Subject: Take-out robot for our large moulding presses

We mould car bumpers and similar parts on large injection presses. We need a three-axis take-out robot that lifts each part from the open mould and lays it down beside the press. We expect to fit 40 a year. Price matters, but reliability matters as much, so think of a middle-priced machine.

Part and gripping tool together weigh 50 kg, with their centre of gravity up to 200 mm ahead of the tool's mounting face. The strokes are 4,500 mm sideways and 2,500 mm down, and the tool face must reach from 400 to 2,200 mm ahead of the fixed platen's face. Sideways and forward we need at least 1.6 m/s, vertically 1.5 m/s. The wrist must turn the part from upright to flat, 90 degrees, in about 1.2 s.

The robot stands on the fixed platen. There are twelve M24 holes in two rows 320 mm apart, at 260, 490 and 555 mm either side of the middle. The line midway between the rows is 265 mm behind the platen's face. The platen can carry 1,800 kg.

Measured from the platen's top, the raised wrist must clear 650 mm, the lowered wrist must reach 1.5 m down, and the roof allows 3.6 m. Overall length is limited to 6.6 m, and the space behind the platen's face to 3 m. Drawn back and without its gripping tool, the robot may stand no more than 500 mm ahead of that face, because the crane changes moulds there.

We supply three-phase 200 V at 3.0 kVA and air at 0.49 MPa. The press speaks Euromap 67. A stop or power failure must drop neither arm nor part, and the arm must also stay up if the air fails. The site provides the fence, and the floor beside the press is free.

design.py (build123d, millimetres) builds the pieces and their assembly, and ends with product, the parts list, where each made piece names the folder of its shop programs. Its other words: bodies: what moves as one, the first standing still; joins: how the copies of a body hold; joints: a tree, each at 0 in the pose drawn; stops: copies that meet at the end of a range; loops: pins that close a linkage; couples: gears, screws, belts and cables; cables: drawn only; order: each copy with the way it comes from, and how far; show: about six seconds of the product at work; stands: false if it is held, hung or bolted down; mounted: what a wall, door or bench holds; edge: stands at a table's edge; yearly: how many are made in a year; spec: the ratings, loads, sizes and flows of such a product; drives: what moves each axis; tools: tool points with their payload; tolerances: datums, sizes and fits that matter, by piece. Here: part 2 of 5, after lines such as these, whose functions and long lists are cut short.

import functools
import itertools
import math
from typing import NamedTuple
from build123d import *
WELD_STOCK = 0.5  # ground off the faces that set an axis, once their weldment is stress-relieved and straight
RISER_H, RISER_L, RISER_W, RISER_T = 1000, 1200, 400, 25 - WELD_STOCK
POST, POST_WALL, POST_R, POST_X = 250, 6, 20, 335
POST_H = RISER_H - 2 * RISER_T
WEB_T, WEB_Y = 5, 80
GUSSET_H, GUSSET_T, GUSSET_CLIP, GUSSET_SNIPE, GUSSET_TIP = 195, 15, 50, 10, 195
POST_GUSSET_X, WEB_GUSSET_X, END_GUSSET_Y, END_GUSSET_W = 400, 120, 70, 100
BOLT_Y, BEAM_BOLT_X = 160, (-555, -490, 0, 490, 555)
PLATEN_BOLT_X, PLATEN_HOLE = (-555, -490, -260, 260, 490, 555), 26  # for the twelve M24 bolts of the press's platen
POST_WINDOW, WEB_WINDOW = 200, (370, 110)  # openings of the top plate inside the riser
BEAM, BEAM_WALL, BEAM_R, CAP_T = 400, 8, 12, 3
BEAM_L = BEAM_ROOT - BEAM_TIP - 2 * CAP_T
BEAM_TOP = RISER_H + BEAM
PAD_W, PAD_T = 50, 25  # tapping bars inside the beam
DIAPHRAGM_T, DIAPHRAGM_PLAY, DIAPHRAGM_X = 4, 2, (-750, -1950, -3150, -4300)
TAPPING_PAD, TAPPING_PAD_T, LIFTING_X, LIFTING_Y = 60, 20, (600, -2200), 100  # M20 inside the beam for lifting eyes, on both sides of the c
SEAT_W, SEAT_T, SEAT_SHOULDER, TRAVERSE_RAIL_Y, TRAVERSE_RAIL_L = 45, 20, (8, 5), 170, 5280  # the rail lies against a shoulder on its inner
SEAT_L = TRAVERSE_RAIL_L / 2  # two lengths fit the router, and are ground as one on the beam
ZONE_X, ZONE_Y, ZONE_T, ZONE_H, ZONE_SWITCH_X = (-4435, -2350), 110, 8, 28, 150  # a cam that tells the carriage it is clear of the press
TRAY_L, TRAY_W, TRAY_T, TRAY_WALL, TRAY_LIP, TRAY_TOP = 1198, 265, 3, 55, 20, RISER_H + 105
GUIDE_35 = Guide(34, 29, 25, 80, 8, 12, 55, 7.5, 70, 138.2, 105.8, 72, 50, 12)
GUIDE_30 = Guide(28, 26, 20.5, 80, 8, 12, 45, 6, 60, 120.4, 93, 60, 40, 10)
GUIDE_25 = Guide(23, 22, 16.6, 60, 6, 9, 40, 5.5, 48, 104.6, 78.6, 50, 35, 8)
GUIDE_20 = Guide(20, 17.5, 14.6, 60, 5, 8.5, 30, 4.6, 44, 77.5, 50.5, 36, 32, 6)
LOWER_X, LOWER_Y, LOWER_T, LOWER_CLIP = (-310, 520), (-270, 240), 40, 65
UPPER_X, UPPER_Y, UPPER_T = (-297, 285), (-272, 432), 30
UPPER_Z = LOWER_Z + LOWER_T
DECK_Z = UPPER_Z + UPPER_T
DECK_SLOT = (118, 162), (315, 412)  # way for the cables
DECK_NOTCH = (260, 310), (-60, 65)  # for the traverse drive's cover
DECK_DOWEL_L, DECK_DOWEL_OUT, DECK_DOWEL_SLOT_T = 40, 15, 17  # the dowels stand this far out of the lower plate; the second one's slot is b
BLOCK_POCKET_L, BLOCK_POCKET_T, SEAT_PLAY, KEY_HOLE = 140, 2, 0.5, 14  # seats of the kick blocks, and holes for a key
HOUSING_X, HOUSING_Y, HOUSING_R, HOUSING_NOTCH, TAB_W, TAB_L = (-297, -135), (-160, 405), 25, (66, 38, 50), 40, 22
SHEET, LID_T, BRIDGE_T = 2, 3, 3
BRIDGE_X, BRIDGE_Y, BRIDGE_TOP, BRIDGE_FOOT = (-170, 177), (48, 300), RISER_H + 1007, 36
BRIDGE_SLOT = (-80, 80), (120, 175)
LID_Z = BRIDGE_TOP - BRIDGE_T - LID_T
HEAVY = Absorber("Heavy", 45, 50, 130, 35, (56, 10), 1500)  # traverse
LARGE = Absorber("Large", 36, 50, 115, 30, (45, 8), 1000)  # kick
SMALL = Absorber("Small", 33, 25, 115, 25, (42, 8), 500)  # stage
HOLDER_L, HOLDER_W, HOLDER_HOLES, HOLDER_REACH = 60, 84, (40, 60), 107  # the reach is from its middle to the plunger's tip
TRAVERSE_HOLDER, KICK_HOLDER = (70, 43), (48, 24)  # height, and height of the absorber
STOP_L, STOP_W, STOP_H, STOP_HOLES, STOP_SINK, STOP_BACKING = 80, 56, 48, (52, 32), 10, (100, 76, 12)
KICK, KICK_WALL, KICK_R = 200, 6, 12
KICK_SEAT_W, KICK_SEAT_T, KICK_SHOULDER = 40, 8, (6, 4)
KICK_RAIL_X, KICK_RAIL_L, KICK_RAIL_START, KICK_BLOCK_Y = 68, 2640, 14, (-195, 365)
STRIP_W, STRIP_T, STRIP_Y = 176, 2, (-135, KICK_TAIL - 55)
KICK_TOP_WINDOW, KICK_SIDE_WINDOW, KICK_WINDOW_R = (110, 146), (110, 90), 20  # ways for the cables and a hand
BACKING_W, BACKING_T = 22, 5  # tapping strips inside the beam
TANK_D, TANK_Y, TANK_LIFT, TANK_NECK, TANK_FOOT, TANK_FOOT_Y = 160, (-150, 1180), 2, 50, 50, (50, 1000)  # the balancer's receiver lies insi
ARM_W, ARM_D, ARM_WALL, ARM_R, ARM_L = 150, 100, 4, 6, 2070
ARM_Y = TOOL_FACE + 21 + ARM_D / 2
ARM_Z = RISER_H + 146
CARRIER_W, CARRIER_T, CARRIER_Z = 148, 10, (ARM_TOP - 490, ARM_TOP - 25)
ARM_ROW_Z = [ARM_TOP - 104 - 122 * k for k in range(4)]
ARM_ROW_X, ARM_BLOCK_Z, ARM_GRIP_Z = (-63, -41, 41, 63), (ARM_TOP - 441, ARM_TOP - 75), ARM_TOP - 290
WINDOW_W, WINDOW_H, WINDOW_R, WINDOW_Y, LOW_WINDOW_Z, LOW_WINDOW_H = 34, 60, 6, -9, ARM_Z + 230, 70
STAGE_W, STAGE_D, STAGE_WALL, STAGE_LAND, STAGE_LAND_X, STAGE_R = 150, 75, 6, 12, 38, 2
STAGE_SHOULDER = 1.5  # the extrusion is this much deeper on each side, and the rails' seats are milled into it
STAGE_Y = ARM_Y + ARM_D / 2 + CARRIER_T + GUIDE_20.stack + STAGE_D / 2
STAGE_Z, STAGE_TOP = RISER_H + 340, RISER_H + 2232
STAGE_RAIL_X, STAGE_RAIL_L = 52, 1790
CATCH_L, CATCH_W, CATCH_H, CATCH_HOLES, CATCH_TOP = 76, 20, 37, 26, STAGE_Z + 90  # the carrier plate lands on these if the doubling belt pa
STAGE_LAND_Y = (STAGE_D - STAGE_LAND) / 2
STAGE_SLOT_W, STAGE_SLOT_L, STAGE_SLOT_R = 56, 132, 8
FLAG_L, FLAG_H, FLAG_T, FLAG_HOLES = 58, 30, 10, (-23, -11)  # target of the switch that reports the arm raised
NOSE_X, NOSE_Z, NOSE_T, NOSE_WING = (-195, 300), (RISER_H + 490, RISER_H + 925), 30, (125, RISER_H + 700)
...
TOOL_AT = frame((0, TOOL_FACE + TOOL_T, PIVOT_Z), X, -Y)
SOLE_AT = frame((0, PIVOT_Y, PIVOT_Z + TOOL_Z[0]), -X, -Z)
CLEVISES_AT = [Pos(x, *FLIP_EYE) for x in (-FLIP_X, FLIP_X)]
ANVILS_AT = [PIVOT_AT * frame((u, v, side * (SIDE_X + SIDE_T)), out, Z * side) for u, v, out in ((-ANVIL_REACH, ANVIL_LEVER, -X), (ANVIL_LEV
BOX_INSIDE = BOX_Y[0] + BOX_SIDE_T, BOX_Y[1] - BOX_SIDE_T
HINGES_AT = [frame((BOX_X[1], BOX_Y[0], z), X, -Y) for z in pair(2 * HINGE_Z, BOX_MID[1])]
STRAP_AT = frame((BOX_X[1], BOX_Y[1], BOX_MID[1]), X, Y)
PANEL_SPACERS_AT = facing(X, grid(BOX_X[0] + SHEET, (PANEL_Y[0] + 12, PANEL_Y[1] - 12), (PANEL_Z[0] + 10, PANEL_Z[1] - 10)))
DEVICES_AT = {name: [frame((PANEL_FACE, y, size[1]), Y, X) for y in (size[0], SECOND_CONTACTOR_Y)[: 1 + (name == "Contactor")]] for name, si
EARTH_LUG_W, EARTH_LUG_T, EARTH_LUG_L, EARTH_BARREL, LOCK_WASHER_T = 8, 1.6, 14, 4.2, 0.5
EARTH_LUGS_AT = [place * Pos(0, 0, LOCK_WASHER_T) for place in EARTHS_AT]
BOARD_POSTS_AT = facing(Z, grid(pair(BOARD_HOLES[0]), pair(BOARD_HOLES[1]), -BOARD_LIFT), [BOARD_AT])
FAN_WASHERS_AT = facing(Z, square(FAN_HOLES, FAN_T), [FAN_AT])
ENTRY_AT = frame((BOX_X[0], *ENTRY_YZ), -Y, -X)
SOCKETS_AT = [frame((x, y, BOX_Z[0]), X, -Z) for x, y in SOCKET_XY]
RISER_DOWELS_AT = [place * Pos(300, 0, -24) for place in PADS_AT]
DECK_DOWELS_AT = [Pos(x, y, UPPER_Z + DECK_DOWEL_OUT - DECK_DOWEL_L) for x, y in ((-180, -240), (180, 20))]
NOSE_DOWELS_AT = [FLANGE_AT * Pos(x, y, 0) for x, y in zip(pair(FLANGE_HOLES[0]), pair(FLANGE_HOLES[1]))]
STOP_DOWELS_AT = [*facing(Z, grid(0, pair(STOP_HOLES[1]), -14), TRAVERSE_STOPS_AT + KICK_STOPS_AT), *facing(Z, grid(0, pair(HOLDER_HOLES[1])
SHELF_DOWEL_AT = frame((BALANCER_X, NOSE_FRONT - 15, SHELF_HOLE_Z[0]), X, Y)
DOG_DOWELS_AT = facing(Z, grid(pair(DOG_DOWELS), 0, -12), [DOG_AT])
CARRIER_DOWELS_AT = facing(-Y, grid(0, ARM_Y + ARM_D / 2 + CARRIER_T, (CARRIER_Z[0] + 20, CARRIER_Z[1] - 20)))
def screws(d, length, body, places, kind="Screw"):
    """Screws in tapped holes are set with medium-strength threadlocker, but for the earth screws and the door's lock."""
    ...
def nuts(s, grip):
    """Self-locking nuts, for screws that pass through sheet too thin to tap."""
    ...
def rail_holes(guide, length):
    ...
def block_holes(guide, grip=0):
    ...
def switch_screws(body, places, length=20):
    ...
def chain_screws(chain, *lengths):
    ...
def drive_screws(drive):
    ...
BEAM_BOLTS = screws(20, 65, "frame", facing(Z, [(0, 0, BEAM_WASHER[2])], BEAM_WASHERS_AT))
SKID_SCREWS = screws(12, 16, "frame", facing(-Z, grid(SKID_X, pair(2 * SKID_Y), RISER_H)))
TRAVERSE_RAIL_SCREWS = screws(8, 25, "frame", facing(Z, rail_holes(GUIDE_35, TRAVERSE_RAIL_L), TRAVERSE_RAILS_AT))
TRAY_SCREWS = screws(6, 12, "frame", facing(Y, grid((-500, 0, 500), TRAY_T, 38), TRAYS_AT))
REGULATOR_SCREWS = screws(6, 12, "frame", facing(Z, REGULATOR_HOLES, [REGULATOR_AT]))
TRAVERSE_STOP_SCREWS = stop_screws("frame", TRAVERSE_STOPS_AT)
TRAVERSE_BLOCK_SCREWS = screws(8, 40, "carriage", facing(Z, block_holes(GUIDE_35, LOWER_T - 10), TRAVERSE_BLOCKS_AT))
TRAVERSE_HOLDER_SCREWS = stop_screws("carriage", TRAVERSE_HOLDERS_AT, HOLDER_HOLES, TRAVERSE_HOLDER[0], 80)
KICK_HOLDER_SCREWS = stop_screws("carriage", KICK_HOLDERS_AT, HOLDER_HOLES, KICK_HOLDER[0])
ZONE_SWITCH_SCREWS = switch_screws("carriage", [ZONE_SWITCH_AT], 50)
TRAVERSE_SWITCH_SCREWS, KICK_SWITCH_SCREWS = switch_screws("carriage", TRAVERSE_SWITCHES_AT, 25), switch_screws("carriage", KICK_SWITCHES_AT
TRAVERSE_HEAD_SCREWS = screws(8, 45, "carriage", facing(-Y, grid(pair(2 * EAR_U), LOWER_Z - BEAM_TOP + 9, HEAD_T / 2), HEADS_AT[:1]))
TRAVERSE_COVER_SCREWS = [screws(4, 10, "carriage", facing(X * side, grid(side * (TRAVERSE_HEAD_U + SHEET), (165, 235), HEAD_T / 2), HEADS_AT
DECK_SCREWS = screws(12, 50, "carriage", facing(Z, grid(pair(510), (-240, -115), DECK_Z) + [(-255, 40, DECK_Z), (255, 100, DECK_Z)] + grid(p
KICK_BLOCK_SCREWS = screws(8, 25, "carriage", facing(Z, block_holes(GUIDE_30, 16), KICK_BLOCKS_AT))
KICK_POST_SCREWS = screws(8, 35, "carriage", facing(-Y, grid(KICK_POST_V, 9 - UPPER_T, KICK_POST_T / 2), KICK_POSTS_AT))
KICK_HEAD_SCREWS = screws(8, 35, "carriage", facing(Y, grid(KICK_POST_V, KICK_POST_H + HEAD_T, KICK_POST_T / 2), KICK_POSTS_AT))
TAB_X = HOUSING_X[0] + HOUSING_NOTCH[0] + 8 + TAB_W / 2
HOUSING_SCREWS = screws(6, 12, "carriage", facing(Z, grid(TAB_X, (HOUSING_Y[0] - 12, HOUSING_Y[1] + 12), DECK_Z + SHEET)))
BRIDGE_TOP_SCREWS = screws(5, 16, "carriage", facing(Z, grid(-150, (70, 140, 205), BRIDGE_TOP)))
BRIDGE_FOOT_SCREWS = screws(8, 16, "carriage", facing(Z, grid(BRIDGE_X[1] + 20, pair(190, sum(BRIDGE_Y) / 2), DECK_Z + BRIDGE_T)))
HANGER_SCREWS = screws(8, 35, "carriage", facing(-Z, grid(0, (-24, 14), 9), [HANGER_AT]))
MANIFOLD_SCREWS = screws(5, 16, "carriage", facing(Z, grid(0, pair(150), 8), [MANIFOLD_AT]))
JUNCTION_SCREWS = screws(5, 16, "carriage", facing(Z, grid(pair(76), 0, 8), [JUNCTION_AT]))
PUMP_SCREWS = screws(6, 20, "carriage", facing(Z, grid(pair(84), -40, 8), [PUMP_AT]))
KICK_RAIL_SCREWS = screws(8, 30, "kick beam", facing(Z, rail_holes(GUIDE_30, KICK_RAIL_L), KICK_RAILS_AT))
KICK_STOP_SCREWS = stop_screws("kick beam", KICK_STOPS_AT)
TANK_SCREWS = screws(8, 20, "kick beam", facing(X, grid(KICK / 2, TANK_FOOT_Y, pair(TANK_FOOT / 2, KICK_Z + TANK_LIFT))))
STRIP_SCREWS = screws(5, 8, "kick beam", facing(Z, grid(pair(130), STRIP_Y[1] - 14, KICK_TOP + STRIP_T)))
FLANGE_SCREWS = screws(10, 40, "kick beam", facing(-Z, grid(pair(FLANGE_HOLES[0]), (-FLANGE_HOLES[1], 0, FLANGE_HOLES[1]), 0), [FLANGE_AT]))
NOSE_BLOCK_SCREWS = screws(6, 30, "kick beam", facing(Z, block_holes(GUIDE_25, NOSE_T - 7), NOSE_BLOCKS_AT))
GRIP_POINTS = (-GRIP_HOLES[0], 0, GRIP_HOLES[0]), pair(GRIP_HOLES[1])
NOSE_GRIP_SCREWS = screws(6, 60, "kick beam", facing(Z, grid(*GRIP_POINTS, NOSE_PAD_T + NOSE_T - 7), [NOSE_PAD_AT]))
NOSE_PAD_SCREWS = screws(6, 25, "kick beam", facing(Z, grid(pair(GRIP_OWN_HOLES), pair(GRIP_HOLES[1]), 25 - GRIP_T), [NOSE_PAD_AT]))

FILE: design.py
SHELF_SCREWS = screws(10, 50, "kick beam", facing(Y, grid(SHELF_HOLE_X, NOSE_BACK, SHELF_HOLE_Z[1]) + grid(SHELF_HOLE_X[::2], NOSE_BACK, SHELF_HOLE_Z[0])))
BALANCER_SCREWS = screws(8, 70, "kick beam", facing(-Z, square(BALANCER_HOLES), [SHELF_AT]))
SHELF_SWITCH_SCREWS, BOTTOM_SWITCH_SCREWS = switch_screws("kick beam", [RAISED_SWITCH_AT, TOP_SWITCH_AT]), switch_screws("kick beam", [BOTTOM_SWITCH_AT], 50)
STANDOFF_SCREWS = screws(10, 60, "kick beam", facing(-Z, [(0, 0, -HEAD_T)], STANDOFFS_AT))
VERTICAL_COVER_SCREWS = [screws(4, 10, "kick beam", facing(X * side, grid(u + side * SHEET, (60 + 20 * (side > 0), 180 + 25 * (side > 0)), HEAD_T / 2), HEADS_AT[2:])) for u, side in zip(VERTICAL_HEAD_U, (-1, 1))]
REAR_RAIL_SCREWS = screws(6, 25, "middle stage", facing(Z, rail_holes(GUIDE_25, STAGE_RAIL_L), REAR_RAILS_AT))
FRONT_RAIL_SCREWS = screws(5, 20, "middle stage", facing(Z, rail_holes(GUIDE_20, STAGE_RAIL_L), FRONT_RAILS_AT))
CHEEK_RING = [(CHEEK_PCD / 2 * math.cos(math.radians(a)), CHEEK_PCD / 2 * math.sin(math.radians(a))) for a in (0, 120, 240)]
CHEEK_LOCKS = [(CHEEK_AXLE - CHEEK_LOCK[0], side * CHEEK_LOCK[1]) for side in (-1, 1)]
TOP_LEFT_SCREWS = screws(6, 20, "middle stage", facing(-Z, [(u, v, -STAGE_W / 2) for u, v in CHEEK_RING], SHEAVES_AT[1:]))
TOP_RIGHT_SCREWS = screws(6, 20, "middle stage", facing(Z, [(u, v, STAGE_W / 2) for u, v in CHEEK_RING], SHEAVES_AT[1:]), "Countersunk screw")
LOCK_SCREWS = [screws(8, 20, "middle stage", facing(Z * side, [(u, v, side * STAGE_W / 2) for u, v in CHEEK_LOCKS], SHEAVES_AT[:1])) for side in (-1, 1)]
FOOT_PLATE_SCREWS = screws(6, 30, "middle stage", facing(-Z, grid(pair(2 * CHEEK_X + CHEEK_T), pair(2 * STAGE_LAND_Y), 0), [FOOT_PLATE_AT]))
TENSION_SCREWS = screws(8, 40, "middle stage", facing(-Z, grid(pair(2 * CHEEK_X + CHEEK_T), 0, 0), [FOOT_PLATE_AT]))
JOINT_SCREW = screws(16, 40, "middle stage", facing(-Z, [(0, 0, -FOOT_PLATE_T)], [JOINT_AT]))
DOG_SCREWS = screws(6, 35, "middle stage", facing(Z, grid(pair(DOG_HOLES), 0, DOG_T - DOG_SINK), [DOG_AT]))
CATCH_SCREWS = screws(8, 40, "middle stage", facing(Z, grid((-CATCH_HOLES, 0, CATCH_HOLES), 0, CATCH_H - 9), CATCHES_AT))
ARM_BLOCK_SCREWS = screws(5, 16, "lower arm", facing(Z, block_holes(GUIDE_20, CARRIER_T), ARM_BLOCKS_AT), "Countersunk screw")
CARRIER_SCREWS = screws(6, 12, "lower arm", facing(-Y, grid(ARM_ROW_X, ARM_Y + ARM_D / 2 - ARM_WALL, ARM_ROW_Z)))
ARM_PAD_SCREWS = screws(6, 20, "lower arm", facing(Z, grid(pair(GRIP_OWN_HOLES), pair(GRIP_HOLES[1]), 20 - GRIP_T), [ARM_PAD_AT]))
ARM_GRIP_SCREWS = screws(6, 35, "lower arm", facing(Z, grid(*GRIP_POINTS, ARM_PAD_T + CARRIER_T), [ARM_PAD_AT]))
CHAIN_ARM_SCREWS = screws(4, 10, "lower arm", facing(-X, grid(-CHAIN_ARM_T, (13, 41), (23, 39)), [CHAIN_ARM_AT]))
FLAG_SCREWS = screws(4, 16, "lower arm", facing(Z, grid(FLAG_HOLES, 0, FLAG_T), [FLAG_AT]))
TOOL_SOCKET_SCREWS = screws(4, 25, "lower arm", facing(Z, grid(pair(TOOL_SOCKET_L - 12), 0, TOOL_SOCKET_T), [TOOL_SOCKET_AT]))
FOOT_SIDE_SCREWS = [screws(8, 20, "lower arm", facing(Y * side, grid(pair(2 * FOOT_SCREW_X), side * ARM_D / 2, FOOT_SCREW_Z), [ARM_AT])) for side in (-1, 1)]
FOOT_SCREWS = screws(10, 70, "lower arm", facing(Z, grid(pair(104), pair(54), FOOT_H), [ARM_AT]))
SIDE_SCREWS = screws(8, 40, "lower arm", facing(Y, grid((-12, 14, 40), ARM_Z - PIVOT_Z, SIDE_T / 2), SIDES_AT))
CLEVIS_HOLES = pair(60), pair(30)

CLEVIS_SCREWS = screws(6, 25, "lower arm", facing(Z, grid(*CLEVIS_HOLES, ARM_Z - 7 - FLIP_EYE[1]), CLEVISES_AT))
COUPLER_SCREWS = screws(5, 30, "lower arm", facing(Z, grid(pair(50), 0, 20), [COUPLER_AT]))
PIVOT_SET_SCREWS = screws(8, 16, "lower arm", facing(-Y, [(0, -PIVOT_D / 2 - 16 + RUNNING_FIT / 2, SIDE_T / 2)], SIDES_AT), "Set screw")
ANVIL_SCREWS = screws(8, 35, "lower arm", facing(Z, grid(0, pair(ANVIL_HOLES), ANVIL_W), ANVILS_AT))
ANVIL_STOPS = screws(8, 20, "lower arm", facing(X, [(ANVIL_W / 2 + ANVIL_GAP - 8, 0, ANVIL_W / 2)], ANVILS_AT))
ANVIL_NUTS_AT = facing(X, [(ANVIL_W / 2, 0, ANVIL_W / 2)], ANVILS_AT)
TOOL_SCREWS = screws(8, 25, "tool plate", facing(Z, grid(pair(WRIST_CHEEK_X + WRIST_CHEEK_OUT), (-28, 28), TOOL_T - 9), [TOOL_AT]))
LUG_SCREWS = screws(8, 25, "tool plate", facing(Z, grid(pair(38), (-65, -30), TOOL_T - 9), [TOOL_AT]))
SOLE_SCREWS = screws(8, 25, "tool plate", facing(Z, grid(pair(WRIST_CHEEK_X + WRIST_CHEEK_OUT), (-15, 15), TOOL_T - 9), [SOLE_AT]))
CRANK_SET_SCREW = screws(6, 8, "tool plate", facing(X, [(CRANK_PIN / 2 + 8 - RUNNING_FIT / 2, 0, 0)], [CRANK_AT]), "Set screw")
BRACKET_SCREWS = screws(8, 20, "frame", facing(Y, grid((450, 610), BOX_Y[0], (BRACKET_Z[0] + 30, BRACKET_Z[1] - 30))))
BOX_SCREWS = screws(8, 12, "frame", facing(Y, grid((715, 775), BOX_INSIDE[0], (BOX_Z[0] + 30, BRACKET_Z[1] - 20))))
HINGE_SCREWS = [screws(4, 10, body, facing(Z, grid(x, pair(HINGE_HOLES[1]), HINGE_T), HINGES_AT), "Countersunk screw") for body, x in zip(("frame", "door"), pair(HINGE_HOLES[0]))]
STRAP_SCREWS = screws(4, 8, "door", facing(Z, grid(HINGE_HOLES[0] / 2, pair(HINGE_HOLES[1]), STRAP_T), [STRAP_AT]))
DOOR_LOCK = screws(4, 8, "door lock", [STRAP_AT * Pos(-HINGE_HOLES[0] / 2, 0, STRAP_T)])
PANEL_SCREWS = screws(6, 25, "frame", facing(-Z, [(0, 0, -SHEET)], PANEL_SPACERS_AT))
DEVICE_SCREWS = screws(4, 8, "frame", [place for name, places in DEVICES_AT.items() for place in facing(Z, grid(0, pair(DEVICES[name][3] + DEVICE_EAR), 3), places)])
EARTH_SCREWS = [screws(4, 6, "door" if place is EARTH_LUGS_AT[-1] else "frame", [place * Pos(0, 0, EARTH_LUG_T)]) for place in EARTH_LUGS_AT]
BOARD_SCREWS = screws(3, 6, "frame", facing(Z, [(0, 0, BOARD_LIFT + BOARD_T)], BOARD_POSTS_AT))
FAN_SCREWS = screws(4, 30, "frame", facing(Z, [(0, 0, FAN_WASHER_T)], FAN_WASHERS_AT))
ENTRY_SCREWS = screws(4, 25, "frame", facing(Z, grid(pair(ENTRY_L - 18), 0, ENTRY_T), [ENTRY_AT]))
SOCKET_SCREWS = screws(4, 12, "frame", facing(Z, square(SOCKET_HOLES, 3), SOCKETS_AT))
TRAVERSE_SCREWS, KICK_SCREWS, VERTICAL_SCREWS = DRIVE_SCREWS = [drive_screws(drive) for drive in DRIVES]
TRAVERSE_CHAIN_SCREWS, KICK_CHAIN_SCREWS, ARM_CHAIN_SCREWS = CHAIN_SCREWS = chain_screws(TRAVERSE_CHAIN, 60, 65), chain_screws(KICK_CHAIN, 65, 60), chain_screws(ARM_CHAIN, 45, 45)
TRAY_NUTS = nuts(TRAVERSE_CHAIN_SCREWS[1], TRAVERSE_CHAIN.height + 2 * END_FOOT + TRAY_T)
BRIDGE_NUTS = nuts(KICK_CHAIN_SCREWS[0], KICK_CHAIN.height + 2 * END_FOOT + BRIDGE_T)
LID_NUTS, PUMP_NUTS = nuts(BRIDGE_TOP_SCREWS, BRIDGE_T + LID_T), nuts(PUMP_SCREWS, 8 + BRIDGE_T)
ENTRY_NUTS, SOCKET_NUTS, PANEL_NUTS = nuts(ENTRY_SCREWS, ENTRY_T + SHEET), nuts(SOCKET_SCREWS, 3 + SHEET), nuts(PANEL_SCREWS, SHEET + PANEL_GAP + PANEL_T)

# Cables and hoses in the traverse chain: diameter, and place across the chain and the entry frame
TRUNK = {"traverse power": (10, -34), "traverse encoder": (7, -25), "kick power": (10, -16), "kick encoder": (7, -7), "vertical power": (11, 2.5), "vertical encoder": (7, 12), "signals": (11, 21.5), "air": (12, 33.5)}
ENTRY_SPREAD, EARTH_LANE = 2, 27.5


# Features


def rectangle(xs, ys, radius=0, mode=Mode.ADD):
    with Locations((sum(xs) / 2, sum(ys) / 2)):
        if radius:
            RectangleRounded(xs[1] - xs[0], ys[1] - ys[0], radius, mode=mode)
        else:
            Rectangle(xs[1] - xs[0], ys[1] - ys[0], mode=mode)


def block(xs, ys, zs, mode=Mode.ADD):
    with Locations((sum(xs) / 2, sum(ys) / 2, sum(zs) / 2)):
        Box(xs[1] - xs[0], ys[1] - ys[0], zs[1] - zs[0], mode=mode)


def disc(d, z0, z1, mode=Mode.ADD):
    with Locations((0, 0, min(z0, z1))):
        Cylinder(d / 2, abs(z1 - z0), align=STANDING, mode=mode)


def outline(*corners, mode=Mode.ADD):
    """A polygon, counter-clockwise; a corner's third number is its radius."""
    with BuildSketch() as shape:
        Polygon(*[corner[:2] for corner in corners], align=None)
        for corner in corners:
            if len(corner) > 2:
                fillet(shape.vertices().sort_by_distance((*corner[:2], 0))[0], corner[2])
    add(shape.sketch, mode=mode)


@functools.cache
def turned(*profile):
    """The solid that a profile of (diameter, z) sweeps about Z."""
    with BuildPart() as body:
        with BuildSketch(Plane.XZ):
            Polygon(*[(d / 2, z) for d, z in profile], align=None)
        revolve(axis=Axis.Z)
    return body.part


def sink(cutter, places, at=Location()):
    """Sinks a cutter at each of the places into the piece that lies at at."""
    with Locations(*[at.inverse() * place for place in places]):
        add(cutter, mode=Mode.SUBTRACT)


def plain_hole(d, depth, above=0):
    return turned((0, above), (d, above), (d, -depth), (0, -depth))


def tapped_hole(d, depth):
    """Thread to depth, and the tap drill three pitches further."""
    pitch = THREADS[d][0]
    core = round(d - pitch + 0.01, 1)
    return turned((0, 0), (d, 0), (d, -depth), (core, -depth), (core, -depth - 3 * pitch), (0, -depth - 3 * pitch - 0.3 * core))


def seat(d, depth):
    """A bore with its lead-in."""
    return turned((0, 0), (d + 2 * LEAD_IN, 0), (d, -LEAD_IN), (d, -depth), (0, -depth))


def reamed(at, d, places, length=100):
    """Dowel holes right through."""
    sink(plain_hole(d, length, length), places, at)


def reamed_blind(at, d, places, length):
    """Dowel holes that end 2 under the dowels, which stand along Z."""
    sink(turned((0, length), (d, length), (d, -2), (0, -2 - 0.3 * d)), places, at)


def dowel_slot(at, d, places, face):
    """Outline of the second dowel's slot, on a face of the piece that lies at at. Its flanks keep the piece from turning about the first dowel."""
    first, second = [(at.inverse() * place).position.project_to_plane(face) for place in places]
    with BuildSketch(Plane(second, x_dir=second - first, z_dir=face.z_dir)) as slot:
        SlotCenterToCenter(2 * DOWEL_FLOAT, d + RUNNING_FIT)
    return slot.sketch


def clearance(at, *sets):
    for s in sets:
        sink(plain_hole(THREADS[s.d][3], s.length), s.places, at)


def counterbored(at, *sets):
    for s in sets:
        hole, head = THREADS[s.d][3:]
        sink(turned((0, 2 * s.d), (head, 2 * s.d), (head, 0), (hole, 0), (hole, -s.length), (0, -s.length)), s.places, at)


def countersunk(at, s):
    hole, head = THREADS[s.d][3], 2.24 * s.d
    sink(turned((0, 0), (head, 0), (hole, (hole - head) / 2), (hole, -s.length), (0, -s.length)), s.places, at)


def tapped(at, *sets):
    """Blind holes, threaded 1.5 pitches past the screws' tips."""
    for s in sets:
        sink(tapped_hole(s.d, math.ceil(s.length + 1.5 * THREADS[s.d][0])), s.places, at)


def tapped_through(at, *sets, past=8):
    for s in sets:
        sink(plain_hole(s.d, s.length + past), s.places, at)


def fold(origin, out, up, length, leg, t, radius=None):
    """A flange that starts at origin on a sheet's underside, runs out and turns up; leg is its outside height."""
    radius = radius or t
    with BuildPart() as flange:
        with BuildSketch(Plane(origin, x_dir=out, z_dir=out.cross(up))):
            with Locations((0, radius + t)):
                Circle(radius + t)
                Circle(radius, mode=Mode.SUBTRACT)
            rectangle((0, radius + t), (0, radius + t), mode=Mode.INTERSECT)
            rectangle((radius, radius + t), (radius + t, leg))
        extrude(amount=length / 2, both=True)
    add(flange.part)


def window(plane, width, height, depth, radius=WINDOW_R):
    with BuildSketch() as opening:
        RectangleRounded(width, height, radius)
    extrude(plane * opening.sketch, amount=-depth, mode=Mode.SUBTRACT)


def box_section(width, height, wall, radius):
    RectangleRounded(width, height, radius)
    RectangleRounded(width - 2 * wall, height - 2 * wall, radius - wall, mode=Mode.SUBTRACT)




def make_riser_base():
    with BuildPart() as plate:
        with BuildSketch():
            Rectangle(RISER_L, RISER_W)
            with Locations(*grid(PLATEN_BOLT_X, pair(2 * BOLT_Y), 0)):
                Circle(PLATEN_HOLE / 2, mode=Mode.SUBTRACT)
        extrude(amount=RISER_T)
    return plate.part


def make_riser_top():
    with BuildPart() as plate:
        with BuildSketch():
            Rectangle(RISER_L, RISER_W)
            RectangleRounded(*WEB_WINDOW, 25, mode=Mode.SUBTRACT)
            with GridLocations(2 * POST_X, 1, 2, 1):
                RectangleRounded(POST_WINDOW, POST_WINDOW, 25, mode=Mode.SUBTRACT)
        extrude(amount=RISER_T)
        clearance(RISER_TOP_AT, BEAM_BOLTS)
        sink(plain_hole(16, 40, 40), RISER_DOWELS_AT, RISER_TOP_AT)
    return plate.part


def make_riser_post():
    with BuildPart() as post:
        with BuildSketch():
            box_section(POST, POST, POST_WALL, POST_R)
        extrude(amount=POST_H)
    return post.part


def make_riser_web():
    with BuildPart() as web:
        Box(2 * POST_X - POST, POST_H, WEB_T, align=STANDING)
    return web.part


def gusset(width):
    with BuildPart() as plate:
        with BuildSketch():
            outline((GUSSET_SNIPE, 0), (width, 0), (width, GUSSET_H - GUSSET_CLIP), (width - GUSSET_CLIP, GUSSET_H), (0, GUSSET_H), (0, GUSSET_SNIPE))
        extrude(amount=GUSSET_T)
    return plate.part


def make_post_gusset():
    return gusset(GUSSET_TIP - POST / 2)


def make_web_gusset():
    return gusset(GUSSET_TIP - WEB_Y)


def make_end_gusset():
    return gusset(END_GUSSET_W)


def make_traverse_beam():
    with BuildPart() as beam:
        with BuildSketch(Plane.YZ):
            box_section(BEAM, BEAM, BEAM_WALL, BEAM_R)
        extrude(amount=BEAM_L)
        clearance(BEAM_AT, BEAM_BOLTS)
        sink(plain_hole(17, 0, 40), RISER_DOWELS_AT, BEAM_AT)
        sink(plain_hole(THREADS[20][3], BEAM_WALL), TAPPING_PADS_AT, BEAM_AT)
        reamed(BEAM_AT, 10, STOP_DOWELS_AT[:4], 30)
        tapped_through(BEAM_AT, SKID_SCREWS, TRAY_SCREWS, REGULATOR_SCREWS, BRACKET_SCREWS, TRAVERSE_STOP_SCREWS, TRAVERSE_SCREWS.clamps, TRAVERSE_SCREWS.anchors, EARTH_SCREWS[4])
    return beam.part


def make_beam_pad():
    with BuildPart() as pad:
        Box(RISER_L, PAD_W, PAD_T, align=STANDING)
        tapped_through(PADS_AT[1], BEAM_BOLTS)
        sink(plain_hole(16, 0, 60), RISER_DOWELS_AT, PADS_AT[1])
    return pad.part


def make_tapping_pad():
    with BuildPart() as pad:
        with BuildSketch():
            RectangleRounded(TAPPING_PAD, TAPPING_PAD, 5)
            Circle(20 / 2, mode=Mode.SUBTRACT)
        extrude(amount=TAPPING_PAD_T)
    return pad.part


def make_zone_cam():
    with BuildPart() as bar:
        Box(ZONE_X[1] - ZONE_X[0], ZONE_T, ZONE_H, align=STANDING)
    return bar.part


def make_diaphragm():  # stands on the beam's floor, and is welded through slots in the walls; the filled slots aren't drawn
    inside = BEAM - 2 * BEAM_WALL - DIAPHRAGM_PLAY
    with BuildPart() as plate:
        with BuildSketch():
            RectangleRounded(inside, inside, 25)
            Circle(inside / 3, mode=Mode.SUBTRACT)
        extrude(amount=DIAPHRAGM_T)
    return plate.part


def make_beam_cap():
    with BuildPart() as cap:
        with BuildSketch():
            RectangleRounded(BEAM, BEAM, BEAM_R)
        extrude(amount=CAP_T)
    return cap.part


def rail_seat(guide, length, width, thickness, shoulder):
    """A bar whose seat and shoulder are finished in one set-up with the other rail's, once both are welded on."""
    edge = guide.width / 2
    block(pair(length), (edge + shoulder[0] - width, edge + shoulder[0]), (0, thickness + shoulder[1]))
    block(pair(length), (-width, edge), (thickness, thickness + shoulder[1]), Mode.SUBTRACT)


def make_traverse_seat():
    with BuildPart() as bar:
        rail_seat(GUIDE_35, SEAT_L, SEAT_W, SEAT_T, SEAT_SHOULDER)
        block(pair(SEAT_L), (GUIDE_35.width / 2 - WELD_STOCK, GUIDE_35.width / 2), (SEAT_T, SEAT_T + WELD_STOCK))  # the wheel stays out of the corner
        tapped(SEATS_AT[0], TRAVERSE_RAIL_SCREWS)
    return bar.part


def make_chain_tray():  # in four lengths for the brake
    with BuildPart() as tray:
        block(pair(TRAY_L), (2 * TRAY_T, TRAY_W - 2 * TRAY_T), (0, TRAY_T))
        fold((0, 2 * TRAY_T, 0), -Y, Z, TRAY_L, TRAY_WALL, TRAY_T)
        fold((0, TRAY_W - 2 * TRAY_T, 0), Y, Z, TRAY_L, TRAY_LIP, TRAY_T)
        clearance(TRAYS_AT[1], TRAY_SCREWS, TRAVERSE_CHAIN_SCREWS[1])
    return tray.part


def make_stop_block():
    with BuildPart() as stop:
        with BuildSketch():
            RectangleRounded(STOP_L, STOP_W, 3)
        extrude(amount=STOP_H)
        counterbored(TRAVERSE_STOPS_AT[0], TRAVERSE_STOP_SCREWS)
        reamed(TRAVERSE_STOPS_AT[0], 10, STOP_DOWELS_AT[:2])
    return stop.part


def make_stop_backing():
    with BuildPart() as plate:
        with BuildSketch():
            RectangleRounded(*STOP_BACKING[:2], 3)
        extrude(amount=STOP_BACKING[2])
        tapped_through(STOP_BACKINGS_AT[0], TRAVERSE_STOP_SCREWS)
        reamed(STOP_BACKINGS_AT[0], 10, STOP_DOWELS_AT[:2])
    return plate.part


def holder(at, size, height, axis, fasteners, dowels):
    with BuildPart() as body:
        with BuildSketch():
            RectangleRounded(HOLDER_L, HOLDER_W, 3)
        extrude(amount=height)
        sink(plain_hole(size.thread, HOLDER_L), facing(X, [(HOLDER_L / 2, 0, axis)]))
        counterbored(at, fasteners)
        reamed(at, 10, dowels)
    return body.part


def make_traverse_holder():
    return holder(TRAVERSE_HOLDERS_AT[0], HEAVY, *TRAVERSE_HOLDER, TRAVERSE_HOLDER_SCREWS, STOP_DOWELS_AT[8:10])


def make_kick_holder():
    return holder(KICK_HOLDERS_AT[0], LARGE, *KICK_HOLDER, KICK_HOLDER_SCREWS, STOP_DOWELS_AT[12:14])


# Carriage


def make_lower_plate():
    head, (x0, x1), (y0, y1) = TRAVERSE.at.position.X, LOWER_X, LOWER_Y
    wide, narrow = pair(2 * (TRAVERSE.roller_u + ROLLER_D / 2 + WINDOW_PLAY), head), pair(2 * (TONGUE_U + WINDOW_PLAY), head)
    front, step, back = -ROLLER_L / 2 - 10, HEAD_FRONT - WINDOW_PLAY, HEAD_BACK + 19
    with BuildPart() as plate:
        with BuildSketch():
            outline((x0, y0, 4), (x1 - LOWER_CLIP, y0), (x1, y0 + LOWER_CLIP), (x1, y1, 4), (x0, y1, 4))
            outline((wide[0], front, 10), (wide[1], front, 10), (wide[1], step, 10), (narrow[1], step), (narrow[1], back, 10), (narrow[0], back, 10), (narrow[0], step), (wide[0], step, 10),
                    mode=Mode.SUBTRACT)  # the traverse belt comes up here
            rectangle((-200, 130), (-35, 95), 30, Mode.SUBTRACT)  # saves weight
        extrude(amount=LOWER_T)
        counterbored(LOWER_AT, TRAVERSE_BLOCK_SCREWS, TRAVERSE_HEAD_SCREWS)
        tapped(LOWER_AT, DECK_SCREWS, TRAVERSE_HOLDER_SCREWS, TRAVERSE_SWITCH_SCREWS, ZONE_SWITCH_SCREWS)
        reamed(LOWER_AT, 10, DECK_DOWELS_AT + STOP_DOWELS_AT[8:12])
        sink(plain_hole(KEY_HOLE, 0, 2 * LOWER_T), [place for place in KICK_BLOCK_SCREWS.places if place.position.Y < -BEAM / 2], LOWER_AT)
    return plate.part


def block_pockets():
    """Middle and size of each kick block's seat. The two on the belt's side locate their blocks by the outer wall."""
    return [((place.position.X + SEAT_PLAY * (place.position.X < 0), place.position.Y), (GUIDE_30.block_w + 2 * SEAT_PLAY, BLOCK_POCKET_L, 9)) for place in KICK_BLOCKS_AT]


def deck_dowel_slot():
    return dowel_slot(UPPER_AT, 10, DECK_DOWELS_AT, -Plane.XY)


def make_upper_plate():
    with BuildPart() as plate:
        with BuildSketch():
            rectangle(UPPER_X, UPPER_Y, 4)
            rectangle(*DECK_SLOT, 12, Mode.SUBTRACT)
            rectangle(*DECK_NOTCH, 10, Mode.SUBTRACT)
        extrude(amount=UPPER_T)
        for middle, (width, length, radius) in block_pockets():
            window(Plane.XY.shift_origin(middle).offset(UPPER_T), width, length, BLOCK_POCKET_T, radius)
        clearance(UPPER_AT, DECK_SCREWS)
        counterbored(UPPER_AT, KICK_BLOCK_SCREWS, KICK_POST_SCREWS)
        tapped(UPPER_AT, KICK_HOLDER_SCREWS, KICK_SWITCH_SCREWS, HOUSING_SCREWS, BRIDGE_FOOT_SCREWS, HANGER_SCREWS, MANIFOLD_SCREWS, JUNCTION_SCREWS)
        reamed(UPPER_AT, 10, DECK_DOWELS_AT[:1] + STOP_DOWELS_AT[12:])
        extrude(deck_dowel_slot(), amount=-DECK_DOWEL_SLOT_T, mode=Mode.SUBTRACT)
        sink(plain_hole(KEY_HOLE, 0, 2 * UPPER_T), [place for place in TRAVERSE_BLOCK_SCREWS.places if abs(place.position.X) > KICK / 2 + 10], UPPER_AT)
    return plate.part


def drive_holes(drive, fasteners):
    """The reducer's pilot and screws, and the reamed seats of the roller axles."""
    at = drive.at * Pos(0, 0, HEAD_FRONT)
    sink(seat(REDUCER_PILOT, HEAD_T), [drive.reducer_at], at)
    counterbored(at, fasteners.reducer)
    sink(seat(AXLE_SEAT, HEAD_T), facing(-Z, [(0, 0, HEAD_FRONT)], drive.rollers_at), at)


def make_traverse_drive_plate():
    u, shoulder = TRAVERSE_HEAD_U, UPPER_Z - BEAM_TOP
    with BuildPart() as plate:
        with BuildSketch():
            outline((-TONGUE_U, TONGUE_V, 10), (TONGUE_U, TONGUE_V, 10), (TONGUE_U, shoulder), (u, shoulder), (u, TRAVERSE_HEAD_V, 6), (-u, TRAVERSE_HEAD_V, 6), (-u, shoulder), (-TONGUE_U, shoulder))
            with Locations(*grid(pair(2 * TONGUE_U), shoulder - TONGUE_RELIEF, 0)):  # room for the cutter, so that the shoulders seat
                Circle(TONGUE_RELIEF, mode=Mode.SUBTRACT)
        extrude(amount=HEAD_T)
        drive_holes(TRAVERSE, TRAVERSE_SCREWS)
        tapped(HEADS_AT[0], TRAVERSE_HEAD_SCREWS, *TRAVERSE_COVER_SCREWS)
    return plate.part


def drive_cover(us, vs):
    """A tray that fits over a drive plate, open toward the belt."""
    bend, depth = 2 * SHEET, HEAD_BACK - COVER_FRONT
    us, vs = (us[0] + SHEET, us[1] - SHEET), (vs[0], vs[1] - SHEET)
    block(us, vs, (0, SHEET))
    for u, side in zip(us, (-1, 1)):
        fold((u, sum(vs) / 2 - bend / 4, 0), X * side, Z, vs[1] - vs[0] - bend / 2, depth, SHEET)
    fold((sum(us) / 2, vs[1], 0), Y, Z, us[1] - us[0] - bend, depth, SHEET)


def make_traverse_cover():
    with BuildPart() as cover:
        drive_cover(pair(2 * TRAVERSE_HEAD_U), (UPPER_Z - BEAM_TOP + 2, TRAVERSE_HEAD_V))
        clearance(TRAVERSE_COVER_AT, *TRAVERSE_COVER_SCREWS)
    return cover.part

def make_kick_drive_plate():
    half = [(KICK_LIP_U, KICK_LIP_V, 12), (KICK_LIP_U, KICK_HEAD_V[0], 10), (KICK_HEAD_U, KICK_HEAD_V[0], 12), (KICK_HEAD_U, KICK_HEAD_V[1], 12)]
    with BuildPart() as plate:
        with BuildSketch():
            outline(*half, *[(-u, v, radius) for u, v, radius in half[::-1]])
        extrude(amount=HEAD_T)
        drive_holes(KICKER, KICK_SCREWS)
        clearance(HEADS_AT[1], KICK_HEAD_SCREWS)
    return plate.part


def make_kick_drive_post():
    with BuildPart() as post:
        with BuildSketch():
            rectangle((KICK_POST_V[0] - 13, KICK_POST_V[1] + 13), (0, KICK_POST_H))
            rectangle((KICK_POST_V[0] + 20, KICK_POST_V[1] - 20), (40, KICK_POST_H - 40), 20, Mode.SUBTRACT)
        extrude(amount=KICK_POST_T)
        tapped(KICK_POSTS_AT[0], KICK_POST_SCREWS, KICK_HEAD_SCREWS)
    return post.part


def make_housing():
    half, depth, bottom, top = (HOUSING_Y[1] - HOUSING_Y[0]) / 2, HOUSING_X[1] - HOUSING_X[0], 2 * SHEET, LID_Z - DECK_Z
    deep, wide, high = HOUSING_NOTCH
    with BuildPart() as housing:
        block(pair(2 * (half - HOUSING_R)), (bottom, top), (0, SHEET))
        for side in (-1, 1):
            fold((side * (half - HOUSING_R), (bottom + top) / 2, 0), X * side, Z, top - bottom, depth, SHEET, HOUSING_R - SHEET)
            fold((side * (half - SHEET), bottom, TAB_X - HOUSING_X[0]), -Y, X * side, TAB_W, TAB_L + SHEET, SHEET)
        block((-half, wide - half), (0, high), (0, deep), Mode.SUBTRACT)  # lets a key at the deck screw
        clearance(HOUSING_AT, HOUSING_SCREWS)
    return housing.part


def make_housing_lid():
    (x0, x1), (y0, y1) = HOUSING_X, HOUSING_Y
    with BuildPart() as lid:
        with BuildSketch():
            outline((x0, y0, HOUSING_R), (x1, y0), (x1, y1), (x0, y1, HOUSING_R))
            with Locations((-235, KICKER.at.position.Y - 60)):  # vents over the kick motor
                with GridLocations(1, 18, 1, 13):
                    SlotOverall(70, 7, mode=Mode.SUBTRACT)
        extrude(amount=LID_T)
        clearance(LID_AT, BRIDGE_TOP_SCREWS)
    return lid.part


def make_bridge():
    width, height, bend = BRIDGE_Y[1] - BRIDGE_Y[0], BRIDGE_TOP - DECK_Z, 2 * BRIDGE_T
    with BuildPart() as bridge:
        with BuildSketch():
            rectangle((BRIDGE_X[0], BRIDGE_X[1] - bend), pair(width))
            rectangle(BRIDGE_SLOT[0], [sum(BRIDGE_Y) / 2 - y for y in BRIDGE_SLOT[1][::-1]], 12, Mode.SUBTRACT)
        extrude(amount=BRIDGE_T)
        fold((BRIDGE_X[1] - bend, 0, 0), X, Z, width, height - bend, BRIDGE_T)
        fold((BRIDGE_X[1] - BRIDGE_T, 0, height - bend), Z, X, width, BRIDGE_FOOT + BRIDGE_T, BRIDGE_T)
        clearance(BRIDGE_AT, BRIDGE_TOP_SCREWS, BRIDGE_FOOT_SCREWS, KICK_CHAIN_SCREWS[0], PUMP_SCREWS)
    return bridge.part


def make_chain_hanger():
    with BuildPart() as hanger:
        with BuildSketch():
            RectangleRounded(END_L - 15, TRAVERSE_CHAIN.width + 6, 3)
        extrude(amount=HANGER_T)
        counterbored(HANGER_AT, HANGER_SCREWS)
        tapped(HANGER_AT, TRAVERSE_CHAIN_SCREWS[0])
    return hanger.part


# Belt clamps, rollers and their axles


def clamp_outline(clamp):
    length, width, d, along, across = clamp
    Rectangle(length, width)
    with GridLocations(along, across, 2, 2):
        SlotCenterToCenter(TAKE_UP, THREADS[d][3], mode=Mode.SUBTRACT)


def clamp_base(clamp):
    with BuildPart() as base:
        with BuildSketch():
            clamp_outline(clamp)
        extrude(amount=CLAMP_T)
        with Locations((0, 0, CLAMP_T - TOOTH_H)):
            with GridLocations(BELT_PITCH, 1, clamp[0] // BELT_PITCH + 1, 1):
                Box(GROOVE_W, clamp[1], TOOTH_H, align=STANDING, mode=Mode.SUBTRACT)
        sink(tapped_hole(6, 22), facing(X, [(clamp[0] / 2, 0, JACK_Z)]))
    return base.part


def belt_channel(length, belt_w):
    """Squeezes the belt's back by a tenth as the metal on both sides of it seats."""
    block(pair(length), pair(belt_w + CAP_CHANNEL[0]), (0, CAP_CHANNEL[1]), Mode.SUBTRACT)


def clamp_cap(drive):
    with BuildPart() as cap:
        with BuildSketch():
            clamp_outline(drive.clamp)
        extrude(amount=CLAMP_CAP_T)
        belt_channel(drive.clamp[0], drive.belt_w)
    return cap.part


def anchor(drive, fasteners):
    with BuildPart() as bar:
        with BuildSketch():
            RectangleRounded(ANCHOR_L, drive.clamp[1], 3)
        extrude(amount=CLAMP_T)
        clearance(drive.anchors_at[0], fasteners.anchors, fasteners.jacks)
    return bar.part


def make_wide_clamp():
    return clamp_base(WIDE_CLAMP)


def make_traverse_clamp_cap():
    return clamp_cap(TRAVERSE)


def make_kick_clamp_cap():
    return clamp_cap(KICKER)


def make_wide_anchor():
    return anchor(KICKER, KICK_SCREWS)


def make_narrow_clamp():
    return clamp_base(NARROW_CLAMP)


def make_vertical_clamp_cap():
    return clamp_cap(VERTICAL)


def make_narrow_anchor():
    return anchor(VERTICAL, VERTICAL_SCREWS)


def shaft(d, z0, z1):
    """Profile of a length of shaft, chamfered at both ends."""
    return (d - 2 * LEAD_IN, z0), (d, z0 + LEAD_IN), (d, z1 - LEAD_IN), (d - 2 * LEAD_IN, z1)


def bearing_seats(width, bore, bearing):
    """Bore of a wheel on two bearings. Their outer rings turn, and are pressed in; the inner ones slide onto the axle with a sleeve between them."""
    disc(bore, -width / 2, width / 2, Mode.SUBTRACT)
    sink(seat(bearing[0] - BORE_PRESS, bearing[1]), [frame((0, 0, side * width / 2), X, Z * side) for side in (-1, 1)])


def make_roller():
    with BuildPart() as roller:
        add(turned((0, -ROLLER_L / 2), *shaft(ROLLER_D, -ROLLER_L / 2, ROLLER_L / 2), (0, ROLLER_L / 2)))
        bearing_seats(ROLLER_L, ROLLER_BORE, ROLLER_BEARING)
    return roller.part


class Clip(NamedTuple):
    """A circlip to DIN 471, and its groove."""

    groove: float
    t: float
    slot: float
    lug: float
    back: float


ROLLER_CLIP, SHEAVE_CLIP = Clip(28.6, 1.5, 1.6, 5, 3.5), Clip(19, 1.2, 1.3, 4, 2.6)  # 30 x 1.5 and 20 x 1.2
AXLE_END, AXLE_FLANGE_Z = -ROLLER_L / 2 - 5, ROLLER_L / 2 + 1


def make_roller_axle():
    """Its flange is drawn onto the drive plate, and takes the belt's moment."""
    journal, spigot, clip, top, (groove, _, slot) = AXLE_JOURNAL, AXLE_PILOT, -ROLLER_L / 2, HEAD_FRONT + AXLE_SPIGOT, ROLLER_CLIP[:3]
    with BuildPart() as axle:
        add(turned((0, AXLE_END), *shaft(journal, AXLE_END, 0)[:2], (journal, clip - slot), (groove, clip - slot), (groove, clip), (journal, clip), (journal, ROLLER_L / 2), (AXLE_COLLAR, ROLLER_L / 2),
                   (AXLE_COLLAR, AXLE_FLANGE_Z), (AXLE_FLANGE, AXLE_FLANGE_Z), (AXLE_FLANGE, HEAD_FRONT), (spigot, HEAD_FRONT), *shaft(spigot, 0, top)[2:], (0, top)))
        sink(tapped_hole(12, AXLE_THREAD), [Pos(0, 0, top)])
    return axle.part


def ring(bore, d, height):
    with BuildPart() as part:
        disc(d, 0, height)
        disc(bore, 0, height, Mode.SUBTRACT)
    return part.part


def spacer(d, bore, length):
    with BuildPart() as sleeve:
        Cylinder(d / 2, length, align=STANDING)
        chamfer(sleeve.edges().filter_by(GeomType.CIRCLE), LEAD_IN)
        disc(bore, 0, length, Mode.SUBTRACT)
    return sleeve.part


def make_roller_sleeve():
    return spacer(AXLE_COLLAR, AXLE_D + 2 * SLEEVE_PLAY, ROLLER_L - 2 * ROLLER_BEARING[1])


# Kick beam and nose


def make_kick_beam():
    with BuildPart() as beam:
        with BuildSketch(Plane.XZ):
            box_section(KICK, KICK, KICK_WALL, KICK_R)
        extrude(amount=-KICK_L)
        for y in (KICK_INLET_Y, KICK_HAND_Y):  # the cables go in at the first; the second lets a key at the nose's belt grip
            window(Plane((0, y - KICK_NOSE, KICK / 2), x_dir=Y, z_dir=Z), *KICK_TOP_WINDOW, KICK_WALL, KICK_WINDOW_R)
        window(Plane((KICK / 2, KICK_OUTLET_Y - KICK_NOSE, 0), x_dir=Y, z_dir=X), *KICK_SIDE_WINDOW, KICK_WALL, KICK_WINDOW_R)
        tapped_through(KICK_AT, KICK_RAIL_SCREWS, KICK_STOP_SCREWS, STRIP_SCREWS, KICK_CHAIN_SCREWS[1], KICK_SCREWS.clamps, KICK_SCREWS.anchors, past=4)
        reamed(KICK_AT, 10, STOP_DOWELS_AT[4:8], 30)
        clearance(KICK_AT, TANK_SCREWS)
    return beam.part


def make_clamp_backing():
    holes = WIDE_CLAMP[4]
    with BuildPart() as strip:
        with BuildSketch():
            RectangleRounded(BACKING_W, holes + BACKING_W, 3)
            with GridLocations(1, holes, 1, 2):
                Circle(8 / 2, mode=Mode.SUBTRACT)
        extrude(amount=BACKING_T)
    return strip.part


def make_kick_seat():
    with BuildPart() as bar:
        rail_seat(GUIDE_30, KICK_RAIL_L, KICK_SEAT_W, KICK_SEAT_T, KICK_SHOULDER)
        tapped_through(KICK_SEATS_AT[0], KICK_RAIL_SCREWS)
    return bar.part


def make_kick_cap():
    with BuildPart() as cap:
        with BuildSketch():
            RectangleRounded(KICK, KICK, KICK_R)
        extrude(amount=CAP_T)
        sink(plain_hole(TANK_NECK + 4, 0, KICK_L), [TANK_AT], KICK_CAP_AT)  # a hand reaches the receiver's dump valve here
    return cap.part


def make_nose_flange():
    with BuildPart() as flange:
        with BuildSketch():
            RectangleRounded(FLANGE_W, FLANGE_H, 8)
            RectangleRounded(*FLANGE_WINDOW, 10, mode=Mode.SUBTRACT)
        extrude(amount=FLANGE_T)
        clearance(FLANGE_AT, FLANGE_SCREWS)
        sink(plain_hole(10, 0, FLANGE_T), NOSE_DOWELS_AT, FLANGE_AT)
    return flange.part


def make_wear_strip():
    with BuildPart() as strip:
        with BuildSketch():
            rectangle(pair(STRIP_W + 6), STRIP_Y, 5)
        extrude(amount=STRIP_T)
        clearance(STRIP_AT, STRIP_SCREWS, KICK_CHAIN_SCREWS[1])
    return strip.part


def make_nose_plate():
    (x0, x1), high, wing = NOSE_X, NOSE_Z[1] - NOSE_Z[0], NOSE_WING[1] - NOSE_Z[0]
    reducer, notch = (NOSE_AT.inverse() * VERTICAL.pulley_at).position, REDUCER_D / 2 + 4
    with BuildPart() as plate:
        with BuildSketch():
            outline((x0, 0, 3), (NOSE_WING[0], 0, 3), (NOSE_WING[0], wing, 15), (x1, wing, 6), (x1, reducer.Y - notch, 6),
                    (reducer.X - notch, reducer.Y - notch, 40), (reducer.X - notch, high, 6), (x0, high, 3))
        extrude(amount=NOSE_T)
        counterbored(NOSE_AT, NOSE_BLOCK_SCREWS, NOSE_GRIP_SCREWS)
        clearance(NOSE_AT, SHELF_SCREWS)
        tapped_through(NOSE_AT, FLANGE_SCREWS, STANDOFF_SCREWS, past=15)
        tapped(NOSE_AT, ARM_CHAIN_SCREWS[1])
        reamed(NOSE_AT, 10, [*NOSE_DOWELS_AT, SHELF_DOWEL_AT])
        sink(plain_hole(BALANCER_HOSE_HOLE, NOSE_T), facing(Y, [(BALANCER_HOSE[0], NOSE_BACK, BALANCER_HOSE[1])]), NOSE_AT)
    return plate.part


def make_shelf():
    x0, x1 = [x - BALANCER_X for x in SHELF_X]
    y1 = NOSE_FRONT - BALANCER_Y
    y0 = y1 - SHELF_D
    with BuildPart() as shelf:
        with BuildSketch():
            outline((x0 + SHELF_CLIP, y0), (x1, y0), (x1, y1), (x0, y1), (x0, y0 + SHELF_CLIP))
        extrude(amount=SHELF_T)
        sink(seat(BALANCER_PILOT, SHELF_T), [BALANCER_AT], SHELF_AT)
        clearance(SHELF_AT, BALANCER_SCREWS)
        tapped(SHELF_AT, SHELF_SCREWS, SHELF_SWITCH_SCREWS, BOTTOM_SWITCH_SCREWS)
        reamed_blind(SHELF_AT, 10, [SHELF_DOWEL_AT], 30)
        sink(plain_hole(SMALL.thread, SMALL.length), SMALL_AT[:1], SHELF_AT)
    return shelf.part


def make_vertical_drive_plate():
    with BuildPart() as plate:
        with BuildSketch():
            rectangle(VERTICAL_HEAD_U, VERTICAL_HEAD_V, 6)
        extrude(amount=HEAD_T)
        drive_holes(VERTICAL, VERTICAL_SCREWS)
        clearance(HEADS_AT[2], STANDOFF_SCREWS)
        tapped(HEADS_AT[2], *VERTICAL_COVER_SCREWS)
    return plate.part


def make_standoff():
    return spacer(STANDOFF_D, STANDOFF_BORE, STANDOFF_L)


def make_vertical_cover():
    with BuildPart() as cover:
        drive_cover(VERTICAL_HEAD_U, (VERTICAL_HEAD_V[0] + 3, VERTICAL_HEAD_V[1]))
        clearance(VERTICAL_COVER_AT, *VERTICAL_COVER_SCREWS)
    return cover.part


# Telescope


def make_belt_grip():
    with BuildPart() as grip:
        with BuildSketch():
            RectangleRounded(GRIP_L, GRIP_W, 3)
        extrude(amount=GRIP_T)
        with BuildSketch(Plane.XY.offset(GRIP_T)):
            with GridLocations(BELT_PITCH, 1, GRIP_L // BELT_PITCH, 1):
                SlotOverall(GRIP_GROOVE_L, GROOVE_W, rotation=90)
        extrude(amount=-TOOTH_H, mode=Mode.SUBTRACT)
        tapped_through(GRIPS_AT[0], NOSE_GRIP_SCREWS, NOSE_PAD_SCREWS)
    return grip.part


def grip_pad(at, thickness, own):
    """Four screws of its own close the pad on the belt; six more pass through it from the plate that carries the grip."""
    with BuildPart() as pad:
        with BuildSketch():
            RectangleRounded(GRIP_L, GRIP_W, 3)
        extrude(amount=thickness)
        belt_channel(GRIP_L, DOUBLING_W)
        clearance(NOSE_PAD_AT, NOSE_GRIP_SCREWS)
        counterbored(at, own)
    return pad.part


def make_nose_pad():
    return grip_pad(NOSE_PAD_AT, NOSE_PAD_T, NOSE_PAD_SCREWS)


def make_arm_pad():
    return grip_pad(ARM_PAD_AT, ARM_PAD_T, ARM_PAD_SCREWS)


def stage_section():
    """Corners of the extrusion and of its hollow; the lands under the rails are twice as thick as the walls."""
    x, y, land, corner = STAGE_W / 2, STAGE_D / 2 + STAGE_SHOULDER, STAGE_D / 2 - STAGE_LAND, STAGE_R + STAGE_SHOULDER
    outside = [(x, y - corner), (x - corner, y)]
    inside = [(x - STAGE_WALL, land), (STAGE_LAND_X, land), (STAGE_LAND_X + land - y + STAGE_WALL, y - STAGE_WALL)]
    halves = [quarter + [(-u, v) for u, v in quarter[::-1]] for quarter in (outside, inside)]
    return [half + [(-u, -v) for u, v in half] for half in halves]


def stage_shoulders(guide):
    """Where the two rail seats of a face end toward the middle; the right rail lies against its shoulder, and the left one is set parallel to it."""
    edge = STAGE_RAIL_X - guide.width / 2
    return SEAT_PLAY - edge, edge


def lock_slots():
    return [place.position - STAGE_AT.position for s in LOCK_SCREWS for place in s.places]


def make_middle_stage():
    length = STAGE_TOP - STAGE_Z
    with BuildPart() as stage:
        with BuildSketch():
            Polygon(*stage_section()[0], align=None)
            Polygon(*stage_section()[1], align=None, mode=Mode.SUBTRACT)
        extrude(amount=length)
        for face, guide in ((-1, GUIDE_20), (1, GUIDE_25)):
            for shoulder, side in zip(stage_shoulders(guide), (-1, 1)):
                block(sorted((shoulder, side * STAGE_W)), sorted((face * STAGE_D / 2, face * STAGE_D)), (0, length), Mode.SUBTRACT)
        for z in (0, length):  # the doubling belt's sheaves stand out through these slots
            window(Plane((0, -STAGE_D, z), x_dir=X, z_dir=-Y), STAGE_SLOT_W, 2 * STAGE_SLOT_L, 2 * STAGE_D, STAGE_SLOT_R)
        tapped_through(STAGE_AT, FRONT_RAIL_SCREWS, REAR_RAIL_SCREWS, CATCH_SCREWS, past=2)
        reamed_blind(STAGE_AT, 6, DOG_DOWELS_AT, 24)
        tapped(STAGE_AT, FOOT_PLATE_SCREWS, DOG_SCREWS, VERTICAL_SCREWS.clamps, VERTICAL_SCREWS.anchors)
        clearance(STAGE_AT, TOP_LEFT_SCREWS)
        countersunk(STAGE_AT, TOP_RIGHT_SCREWS)
        for middle in lock_slots():  # two screws in the foot plate draw the lower sheave down to tension the belt
            window(Plane(middle, x_dir=Z, z_dir=X * math.copysign(1, middle.X)), *LOCK_SLOT[:2], STAGE_WALL, LOCK_SLOT[2])
    return stage.part


def make_sheave():
    w, face = SHEAVE_W / 2, SHEAVE_FACE / 2
    with BuildPart() as sheave:
        add(turned((0, -w), *shaft(SHEAVE_RIM, -w, 0)[:2], (SHEAVE_RIM, -face), (SHEAVE_D, -face), (SHEAVE_D, face), (SHEAVE_RIM, face), *shaft(SHEAVE_RIM, 0, w)[2:], (0, w)))
        bearing_seats(SHEAVE_W, SHEAVE_BORE, SHEAVE_BEARING)
    return sheave.part


def pin(d, length):
    with BuildPart() as rod:
        Cylinder(d / 2, length)
        chamfer(rod.edges().filter_by(GeomType.CIRCLE), LEAD_IN)
    return rod.part


def make_sheave_axle():
    """Pressed into the left cheek; the right one slides on it, and so finds the extrusion's wall."""
    end, journal, clip, (groove, _, slot) = CHEEK_X + CHEEK_T - 0.5, SHEAVE_JOURNAL, SHEAVE_W / 2, SHEAVE_CLIP[:3]
    with BuildPart() as axle:
        add(turned((0, -end), *shaft(SHEAVE_STUB, -end, 0)[:2], (SHEAVE_STUB, -CHEEK_X), (SHEAVE_COLLAR, -CHEEK_X), (SHEAVE_COLLAR, -clip), (journal, -clip),
                   (journal, clip), (groove, clip), (groove, clip + slot), (journal, clip + slot), *shaft(journal, 0, end)[2:], (0, end)))
    return axle.part


def make_sheave_sleeve():
    return spacer(SHEAVE_COLLAR, SHEAVE_AXLE_D + SLEEVE_PLAY, SHEAVE_W - 2 * SHEAVE_BEARING[1])


def make_sheave_cheek():
    with BuildPart() as cheek:
        with BuildSketch():
            rectangle((CHEEK_AXLE - CHEEK_L + 8, CHEEK_AXLE), pair(CHEEK_W), 3)
        extrude(amount=CHEEK_T)
        disc(SHEAVE_AXLE_D, 0, CHEEK_T, Mode.SUBTRACT)
        sink(plain_hole(6, 0, CHEEK_T), [Pos(*point) for point in CHEEK_RING])
        sink(plain_hole(8, 0, CHEEK_T), [Pos(*point) for point in CHEEK_LOCKS])
        sink(tapped_hole(8, TENSION_SCREWS.length + TAKE_UP / 2 + 2), TENSION_SCREWS.places, CHEEKS_AT[0])
    return cheek.part

def make_foot_plate():
    x, y, lug = STAGE_W / 2, STAGE_D / 2, BALANCER_Y - STAGE_Y
    end, back = BALANCER_X - FOOT_LUG_R, y + FOOT_LUG_BACK
    with BuildPart() as plate:
        with BuildSketch():
            outline((-x, -y), (x, -y, 3), (x, y, 3), (20 - x, y, 12), (-x, back, 12), (end, back, 20), (end, lug - FOOT_LUG_R, 20), (BALANCER_X + 10, lug - FOOT_LUG_R, 12))
        extrude(amount=FOOT_PLATE_T)
        clearance(FOOT_PLATE_AT, FOOT_PLATE_SCREWS, TENSION_SCREWS, JOINT_SCREW)
        sink(plain_hole(SMALL.thread, 2 * SMALL.length), SMALL_AT[1:], FOOT_PLATE_AT)
    return plate.part


def make_stage_dog():
    with BuildPart() as dog:
        with BuildSketch():
            RectangleRounded(DOG_L, DOG_W, 2)
        extrude(amount=DOG_T)
        counterbored(DOG_AT, DOG_SCREWS)
        reamed(DOG_AT, 6, DOG_DOWELS_AT)
    return dog.part


def make_arm_stop():
    with BuildPart() as stop:
        with BuildSketch():
            RectangleRounded(CATCH_L, CATCH_W, 2)
        extrude(amount=CATCH_H)
        counterbored(CATCHES_AT[0], CATCH_SCREWS)
    return stop.part


def arm_windows():
    """Side, y from the arm's middle, z from its foot, and height of each window."""
    left = [(-1, WINDOW_Y, z - ARM_Z, WINDOW_H) for z in ARM_ROW_Z] + [(-1, WINDOW_Y, LOW_WINDOW_Z - ARM_Z, LOW_WINDOW_H)]
    right = [(1, ARM_INLET[0] - ARM_Y, z - ARM_Z, h) for z, h in ((ARM_INLET[1], WINDOW_H - 6), (LOW_WINDOW_Z, LOW_WINDOW_H))]  # the hoses go in and out
    return left + right


def arm_dowel_slot():
    return dowel_slot(ARM_AT, 6, CARRIER_DOWELS_AT, Plane.ZX.offset(ARM_D / 2))
